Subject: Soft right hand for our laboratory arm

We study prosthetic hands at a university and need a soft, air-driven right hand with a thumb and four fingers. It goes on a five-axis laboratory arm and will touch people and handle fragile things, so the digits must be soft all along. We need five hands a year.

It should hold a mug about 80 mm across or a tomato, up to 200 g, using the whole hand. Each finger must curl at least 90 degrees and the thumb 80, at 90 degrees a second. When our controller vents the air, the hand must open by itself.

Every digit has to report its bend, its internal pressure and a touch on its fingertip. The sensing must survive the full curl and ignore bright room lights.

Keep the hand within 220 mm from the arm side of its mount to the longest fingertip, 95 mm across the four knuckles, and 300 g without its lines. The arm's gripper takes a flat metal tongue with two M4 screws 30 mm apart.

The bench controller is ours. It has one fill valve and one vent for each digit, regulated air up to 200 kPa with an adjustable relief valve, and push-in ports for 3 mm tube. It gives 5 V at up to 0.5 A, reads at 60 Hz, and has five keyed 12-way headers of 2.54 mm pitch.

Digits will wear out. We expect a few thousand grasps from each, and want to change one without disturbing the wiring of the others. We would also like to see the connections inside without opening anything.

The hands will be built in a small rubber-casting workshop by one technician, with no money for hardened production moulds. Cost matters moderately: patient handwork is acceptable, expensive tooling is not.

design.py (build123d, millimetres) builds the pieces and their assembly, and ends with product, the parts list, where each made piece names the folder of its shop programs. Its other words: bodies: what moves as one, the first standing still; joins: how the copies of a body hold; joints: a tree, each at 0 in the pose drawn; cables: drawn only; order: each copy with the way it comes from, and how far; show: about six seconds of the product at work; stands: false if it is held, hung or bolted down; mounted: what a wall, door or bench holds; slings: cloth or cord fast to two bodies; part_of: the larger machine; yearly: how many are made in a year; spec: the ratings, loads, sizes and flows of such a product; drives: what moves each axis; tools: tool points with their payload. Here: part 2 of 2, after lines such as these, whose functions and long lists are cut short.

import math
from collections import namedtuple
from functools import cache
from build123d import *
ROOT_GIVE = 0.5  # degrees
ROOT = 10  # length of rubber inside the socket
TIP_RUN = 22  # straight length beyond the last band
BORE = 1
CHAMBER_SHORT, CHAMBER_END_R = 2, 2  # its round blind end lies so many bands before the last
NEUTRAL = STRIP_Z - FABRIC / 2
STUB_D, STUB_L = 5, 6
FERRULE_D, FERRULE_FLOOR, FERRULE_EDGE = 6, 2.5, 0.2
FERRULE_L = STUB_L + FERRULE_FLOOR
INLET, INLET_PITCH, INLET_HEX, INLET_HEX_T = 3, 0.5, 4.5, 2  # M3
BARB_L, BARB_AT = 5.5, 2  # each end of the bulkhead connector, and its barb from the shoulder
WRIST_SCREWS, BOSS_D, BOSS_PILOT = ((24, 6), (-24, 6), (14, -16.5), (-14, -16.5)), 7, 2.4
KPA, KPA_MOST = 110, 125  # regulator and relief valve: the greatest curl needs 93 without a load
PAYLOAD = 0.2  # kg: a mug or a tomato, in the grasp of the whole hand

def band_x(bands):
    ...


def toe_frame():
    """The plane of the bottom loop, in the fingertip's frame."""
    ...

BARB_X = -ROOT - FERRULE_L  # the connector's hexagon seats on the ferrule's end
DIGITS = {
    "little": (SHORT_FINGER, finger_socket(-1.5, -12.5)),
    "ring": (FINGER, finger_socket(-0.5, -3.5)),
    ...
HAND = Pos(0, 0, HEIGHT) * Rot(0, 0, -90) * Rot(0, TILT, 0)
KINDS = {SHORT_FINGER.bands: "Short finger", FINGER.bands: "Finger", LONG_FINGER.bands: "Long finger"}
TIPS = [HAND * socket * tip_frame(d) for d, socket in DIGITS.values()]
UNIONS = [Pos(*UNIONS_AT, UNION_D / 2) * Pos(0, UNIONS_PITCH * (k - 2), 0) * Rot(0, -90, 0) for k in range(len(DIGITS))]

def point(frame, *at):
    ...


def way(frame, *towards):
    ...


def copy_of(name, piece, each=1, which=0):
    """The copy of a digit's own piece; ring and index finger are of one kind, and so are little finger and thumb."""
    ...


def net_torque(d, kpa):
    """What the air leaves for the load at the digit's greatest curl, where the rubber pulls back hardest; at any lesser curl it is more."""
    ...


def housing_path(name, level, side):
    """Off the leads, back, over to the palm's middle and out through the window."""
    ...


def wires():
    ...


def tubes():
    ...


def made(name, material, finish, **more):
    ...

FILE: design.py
pieces = {
    **made("Palm", "PETG", "#969cc6 plastic"), **made("Window", "PETG", "clear"), **made("Mount plate", "acrylic", "clear"), **made("Wrist ring", "acrylic", "clear"),
    **made("Mount angle", "aluminium 6063-T6", "aluminium"), **made("Fingertip", "silicone", "#d6bfbe translucent silicone rubber"), **made("Tip plate", "silicone", "#d8cdd0 silicone rubber"),  # the plate is the firmer, 40 Shore A to start with
    **made("Root plate", "stainless steel 304", "stainless steel"),
    **made("Inlet ferrule", "stainless steel 304", "stainless steel", threads=[{"male": False, "d": INLET, "pitch": INLET_PITCH, "from": [-FERRULE_L, 0, 0], "to": [-STUB_L, 0, 0]}]),
    "Screw": {"bought": "ISO4762 M4x16", "finish": "blackened steel"}, "Nut": {"bought": "ISO10511 M4"}, "Washer": {"bought": "ISO7089 M4", "finish": "brass"},
    "Wrist screw": {"bought": "TAPPING 2.9x13"},
    "LED": {"bought": "infrared LED T-1, 875 nm, 1.5 V 20 mA", "material": "epoxy", "finish": "#c8323c plastic", "grams": 0.12},
    "Photodiode": {"bought": "PIN photodiode T-1, 860 nm", "material": "epoxy", "finish": "#e0c840 plastic", "grams": 0.12},
    "Lead housing": {"bought": "crimp socket housing 1 x 2, 2.54 mm, with contacts, 1 A", "material": "PA6", "finish": "black plastic", "grams": 0.3},
    "Inlet barb": {"bought": "bulkhead barbed hose connector M3, for 1.5 and 2 mm bore, stainless, with thread sealant, 10 bar", "material": "stainless steel 303", "finish": "stainless steel", "grams": 0.6,
                   "threads": [{"male": True, "d": INLET, "pitch": INLET_PITCH, "from": [0, 0, 0], "to": [FERRULE_FLOOR, 0, 0]}]},
    "Harness tie": {"bought": "cable tie 2.5 x 100, nylon, 80 N", "material": "pa66", "finish": "black nylon", "grams": 0.3, "flexible": True},
    "Wrist tie": {"bought": "cable tie 2.5 x 160, nylon, 80 N", "material": "pa66", "finish": "natural white nylon", "grams": 0.45, "flexible": True},
    "Ribbon plug": {"bought": "keyed IDC ribbon socket 2 x 6 with strain relief, 2.54 mm, 1 A", "material": "PBT", "finish": "black plastic", "grams": 2},
    "Air union": {"bought": "push-in union, 3 mm tube, straight, 10 bar", "material": "PBT", "finish": "dark grey plastic", "grams": 1},
}
for kind in KINDS.values():
    pieces |= made(f"{kind} body", "silicone", "#d9a9a6 translucent silicone rubber") | made(f"{kind} sleeve", "fabric", "#d9a9a6 fabric")
    for level in ("upper", "bottom"):  # the core is clear polyurethane of 20 Shore A; these are cast in their U
        pieces |= made(f"{kind} {level} guide", "silicone", "#d8563a silicone rubber") | made(f"{kind} {level} core", "rubber", "#f0dc78 rubber")
        pieces |= made(f"{kind} {level} lid", "silicone", "#d8563a silicone rubber")

bodies, joints, slings, drives, flows = {"palm": ["Palm-1"]}, [], [], [], []
# The window lies in a clear neutral-curing (alkoxy) silicone sealant that peels off, so that the housings can be reached
joins = [["Window-1", "Palm-1", "glue"], ["Wrist ring-1", "Mount plate-1", "glue"], ["Wrist tie-1", "Palm-1", "tie"]]
order = [{"put": ["Palm-1"]}]
for k, (name, (d, socket)) in reversed(list(enumerate(DIGITS.items()))):
    root, forward, backward, up = HAND * socket, way(HAND * socket, 1, 0, 0), way(HAND * socket, -1, 0, 0), way(HAND * socket, 0, 0, 1)
    body, cloth = copy_of(name, "body"), copy_of(name, "sleeve")
    tip, plate, wall, ferrule, barb, plug = (f"{piece}-{k + 1}" for piece in ("Fingertip", "Tip plate", "Root plate", "Inlet ferrule", "Inlet barb", "Ribbon plug"))
    guides, cores, lids = ([*(copy_of(name, f"upper {piece}", 2, level) for level in (0, 1)), copy_of(name, f"bottom {piece}")] for piece in ("guide", "core", "lid"))
    lamps = {(level, side): f"{piece}-{3 * k + level + 1}" for level in range(3) for side, piece in enumerate(("LED", "Photodiode"))}
    housings = {key: f"Lead housing-{15 * key[1] + 3 * k + key[0] + 1}" for key in lamps}

    bodies |= {f"{name} root": [body, cloth, *guides, *cores, *lids], f"{name} tip": [tip, plate]}
    bend = {"type": "hinge", "on": "palm", "axis": way(root, 0, 1, 0), "flexes": body}
    joints += [{"name": f"{name} root give", "moves": f"{name} root", "at": point(root, -ROOT, 0, 0), "range": [-ROOT_GIVE, ROOT_GIVE], **bend},
               {"name": name, "moves": f"{name} tip", "at": point(root, band_x(d.bands) / 2, 0, -NEUTRAL), "range": [0, d.most], **bend}]
    drives += [{"joint": name, "by": [body, tip], "speed": 90, "rated": net_torque(d, KPA), "peak": net_torque(d, KPA_MOST)}]
    slings += [[cord, "palm", f"{name} tip"] for cord in (cloth, *guides, *cores, *lids)]  # cloth and rubber cords, fast to root and tip, that bend with the body
    flows += [{"of": "air", "bar": KPA / 100, "in": point(root, BARB_X - INLET_HEX_T - BARB_L + 1, 0, 0), "out": point(root, band_x(d.bands - CHAMBER_SHORT - 1), 0, 0), "bore": BORE}]

    # The sleeve's bare cuff and the root plate are bonded in the primed socket with neutral-curing (alkoxy) silicone adhesive: 250 mm2 against 15 N in the strip
    joins += [[cloth, "Palm-1", "glue"], [wall, "Palm-1", "glue"], [ferrule, wall, "solder"], [barb, body, "press"]]
    joins += [[body, insert, "overmould"] for insert in (cloth, wall, ferrule, *guides, *lids)]
    joins += [[tip, insert, "overmould"] for insert in (body, cloth, plate, *guides, *lids)]
    steps = [{"put": [wall]}, {"put": [ferrule], "from": backward, "travel": 15}]
    for guide, core, lid in zip(guides, cores, lids):
        joins += [[core, guide, "overmould"], [lid, guide, "overmould"], [lid, core, "overmould"]]
        order += [{"group": guide, "steps": [{"put": [guide]}, {"put": [core], "in_place": "poured"}, {"put": [lid], "in_place": "poured"}]}]
        steps += [{"put": ["@" + guide], "from": forward, "travel": 20}]
    steps.insert(-1, {"put": [cloth], "from": forward, "travel": 80})
    steps[-1] |= {"from": way(root, 0, 0, -1)}
    steps += [{"put": [body], "from": forward, "travel": 100},
              {"put": [plate], "from": way(TIPS[k] * toe_frame(), 0, 0, -1), "travel": 20}, {"put": [tip], "from": forward, "travel": 30},
              {"put": [barb], "from": backward, "travel": 20}, {"put": list(lamps.values()), "from": backward, "travel": 20}]
    # A digit goes into its socket without wires. Its ribbon, crimped and tested beforehand with its plug and six housings, is laid through the wrist,
    # and the housings are pushed on through the open window, from the bottom up; they are not glued, and pull off again
    order += [{"group": name, "steps": steps}, {"put": ["@" + name], "from": forward, "travel": 40}, {"put": [plug], "from": way(HAND, 0, 1, 0), "travel": 20}]
    for (level, side), lamp in reversed(lamps.items()):
        joins += [[lamp, wall, "glue"], [lamp, guides[level], "press"], [housings[level, side], lamp, "press"]]
        order += [{"put": [housings[level, side]], "path": housing_path(name, level, side)}]

FORE, AFT = way(HAND, 1, 0, 0), way(HAND, -1, 0, 0)
order += [
    {"put": ["Wrist tie-1"], "in_place": "tied"}, {"put": ["Window-1"], "from": way(HAND, 0, 0, 1), "travel": 30},
    *({"put": [piece], "from": AFT, "travel": 30} for piece in ("Wrist ring-1", "Mount plate-1")),
    {"put": [f"Wrist screw-{k + 1}" for k in range(len(WRIST_SCREWS))], "from": AFT, "travel": 20},
    *({"put": [piece], "from": AFT, "travel": 30} for piece in ("Mount angle-1", "Screw-2")),
    {"put": ["Washer-1", "Washer-2"], "from": FORE, "travel": 15}, {"put": ["Screw-1"], "from": FORE, "travel": 20},
    {"put": ["Nut-1"], "from": AFT, "travel": 20}, {"put": ["Nut-2"], "from": FORE, "travel": 15},
    {"put": ["Harness tie-1"], "in_place": "tied"}, {"put": [f"Air union-{k + 1}" for k in range(len(UNIONS))], "from": way(UNIONS[0], 0, 0, 1), "travel": 20}]

# The hand's payload lies on the four fingers, each taking its share by its strength, and all of it at their very tips; the thumb only closes the grasp
strengths = [net_torque(d, KPA) for name, (d, _) in DIGITS.items() if name != "thumb"]
tools = [{"on": f"Fingertip-{k + 1}", "at": point(TIPS[k], TIP_RUN - 3, 0, -6), "payload_kg": round(PAYLOAD * strength / sum(strengths), 3)} for k, strength in enumerate(strengths)]

VENTED, PART_CURLED = {name: 0 for name in DIGITS}, {name: d.curl for name, (d, _) in DIGITS.items()}
product = {
    "name": "Soft pneumatic prosthetic hand with optical waveguide sensing",
    "yearly": 5,
    "pieces": pieces, "bodies": bodies, "joins": joins, "joints": joints, "slings": slings, "drives": drives, "tools": tools,
    # The controller stands by itself on the bench and is left out, with its leads: the plugs go into keyed headers on extension ribbons that are tied
    # along the arm, and the unions onto tubes that lie in a loop on the bench. The wrist tie takes the pull of both. The controller holds:
    # - air, 110 kPa from a regulator with a relief valve at 125: ten 2/2 valves, whose pulses fill and vent each digit -> Air union -> one tube a digit.
    #   A choke before each fill valve keeps the curl to 90 deg/s, 1.5 deg between two readings of the top guide; at the end of a digit's range
    #   the controller shuts that valve and opens the vent, which is not choked and so empties the digit even past a fill valve that sticks;
    # - 12 V, 1 A, fused, for the valve coils, each on a transistor with a flyback diode; the stop button or the watchdog cuts this rail.
    #   The five fill valves are normally closed and the five vents normally open, so that without it the supply is shut off and every digit empties;
    # - 5 V, 0.5 A, fused, for 15 LEDs at 20 mA through 180 ohm each, and 15 current-to-voltage stages (4700 pF, 0 to 5 V) that are read at 60 Hz.
    # Ribbons 1 to 5 serve the digits from little finger to thumb. In each, 5 to 8 to the middle (pressure), 9 to 12 to the bottom (touch).
    "cables": [*wires(), *tubes()],
    "order": order,
    "show": [
        {"move": PART_CURLED, "seconds": 0.9}, {"move": PART_CURLED, "seconds": 0.5}, {"move": VENTED, "seconds": 0.9},
        {"move": {"index": 55}, "seconds": 0.7}, {"move": {"index": 0, "middle": 55}, "seconds": 0.7},
        {"move": {"little": 85, "ring": 100, "middle": 115, "index": 95, "thumb": 70}, "seconds": 1.3},
        {"move": PART_CURLED, "seconds": 1}],
    "stands": False, "part_of": "five-axis robot arm", "mounted": ["Mount angle-1"],
    "spec": {"grams": 270, "volts": 5, "watts": 1.5, "flows": flows},
}
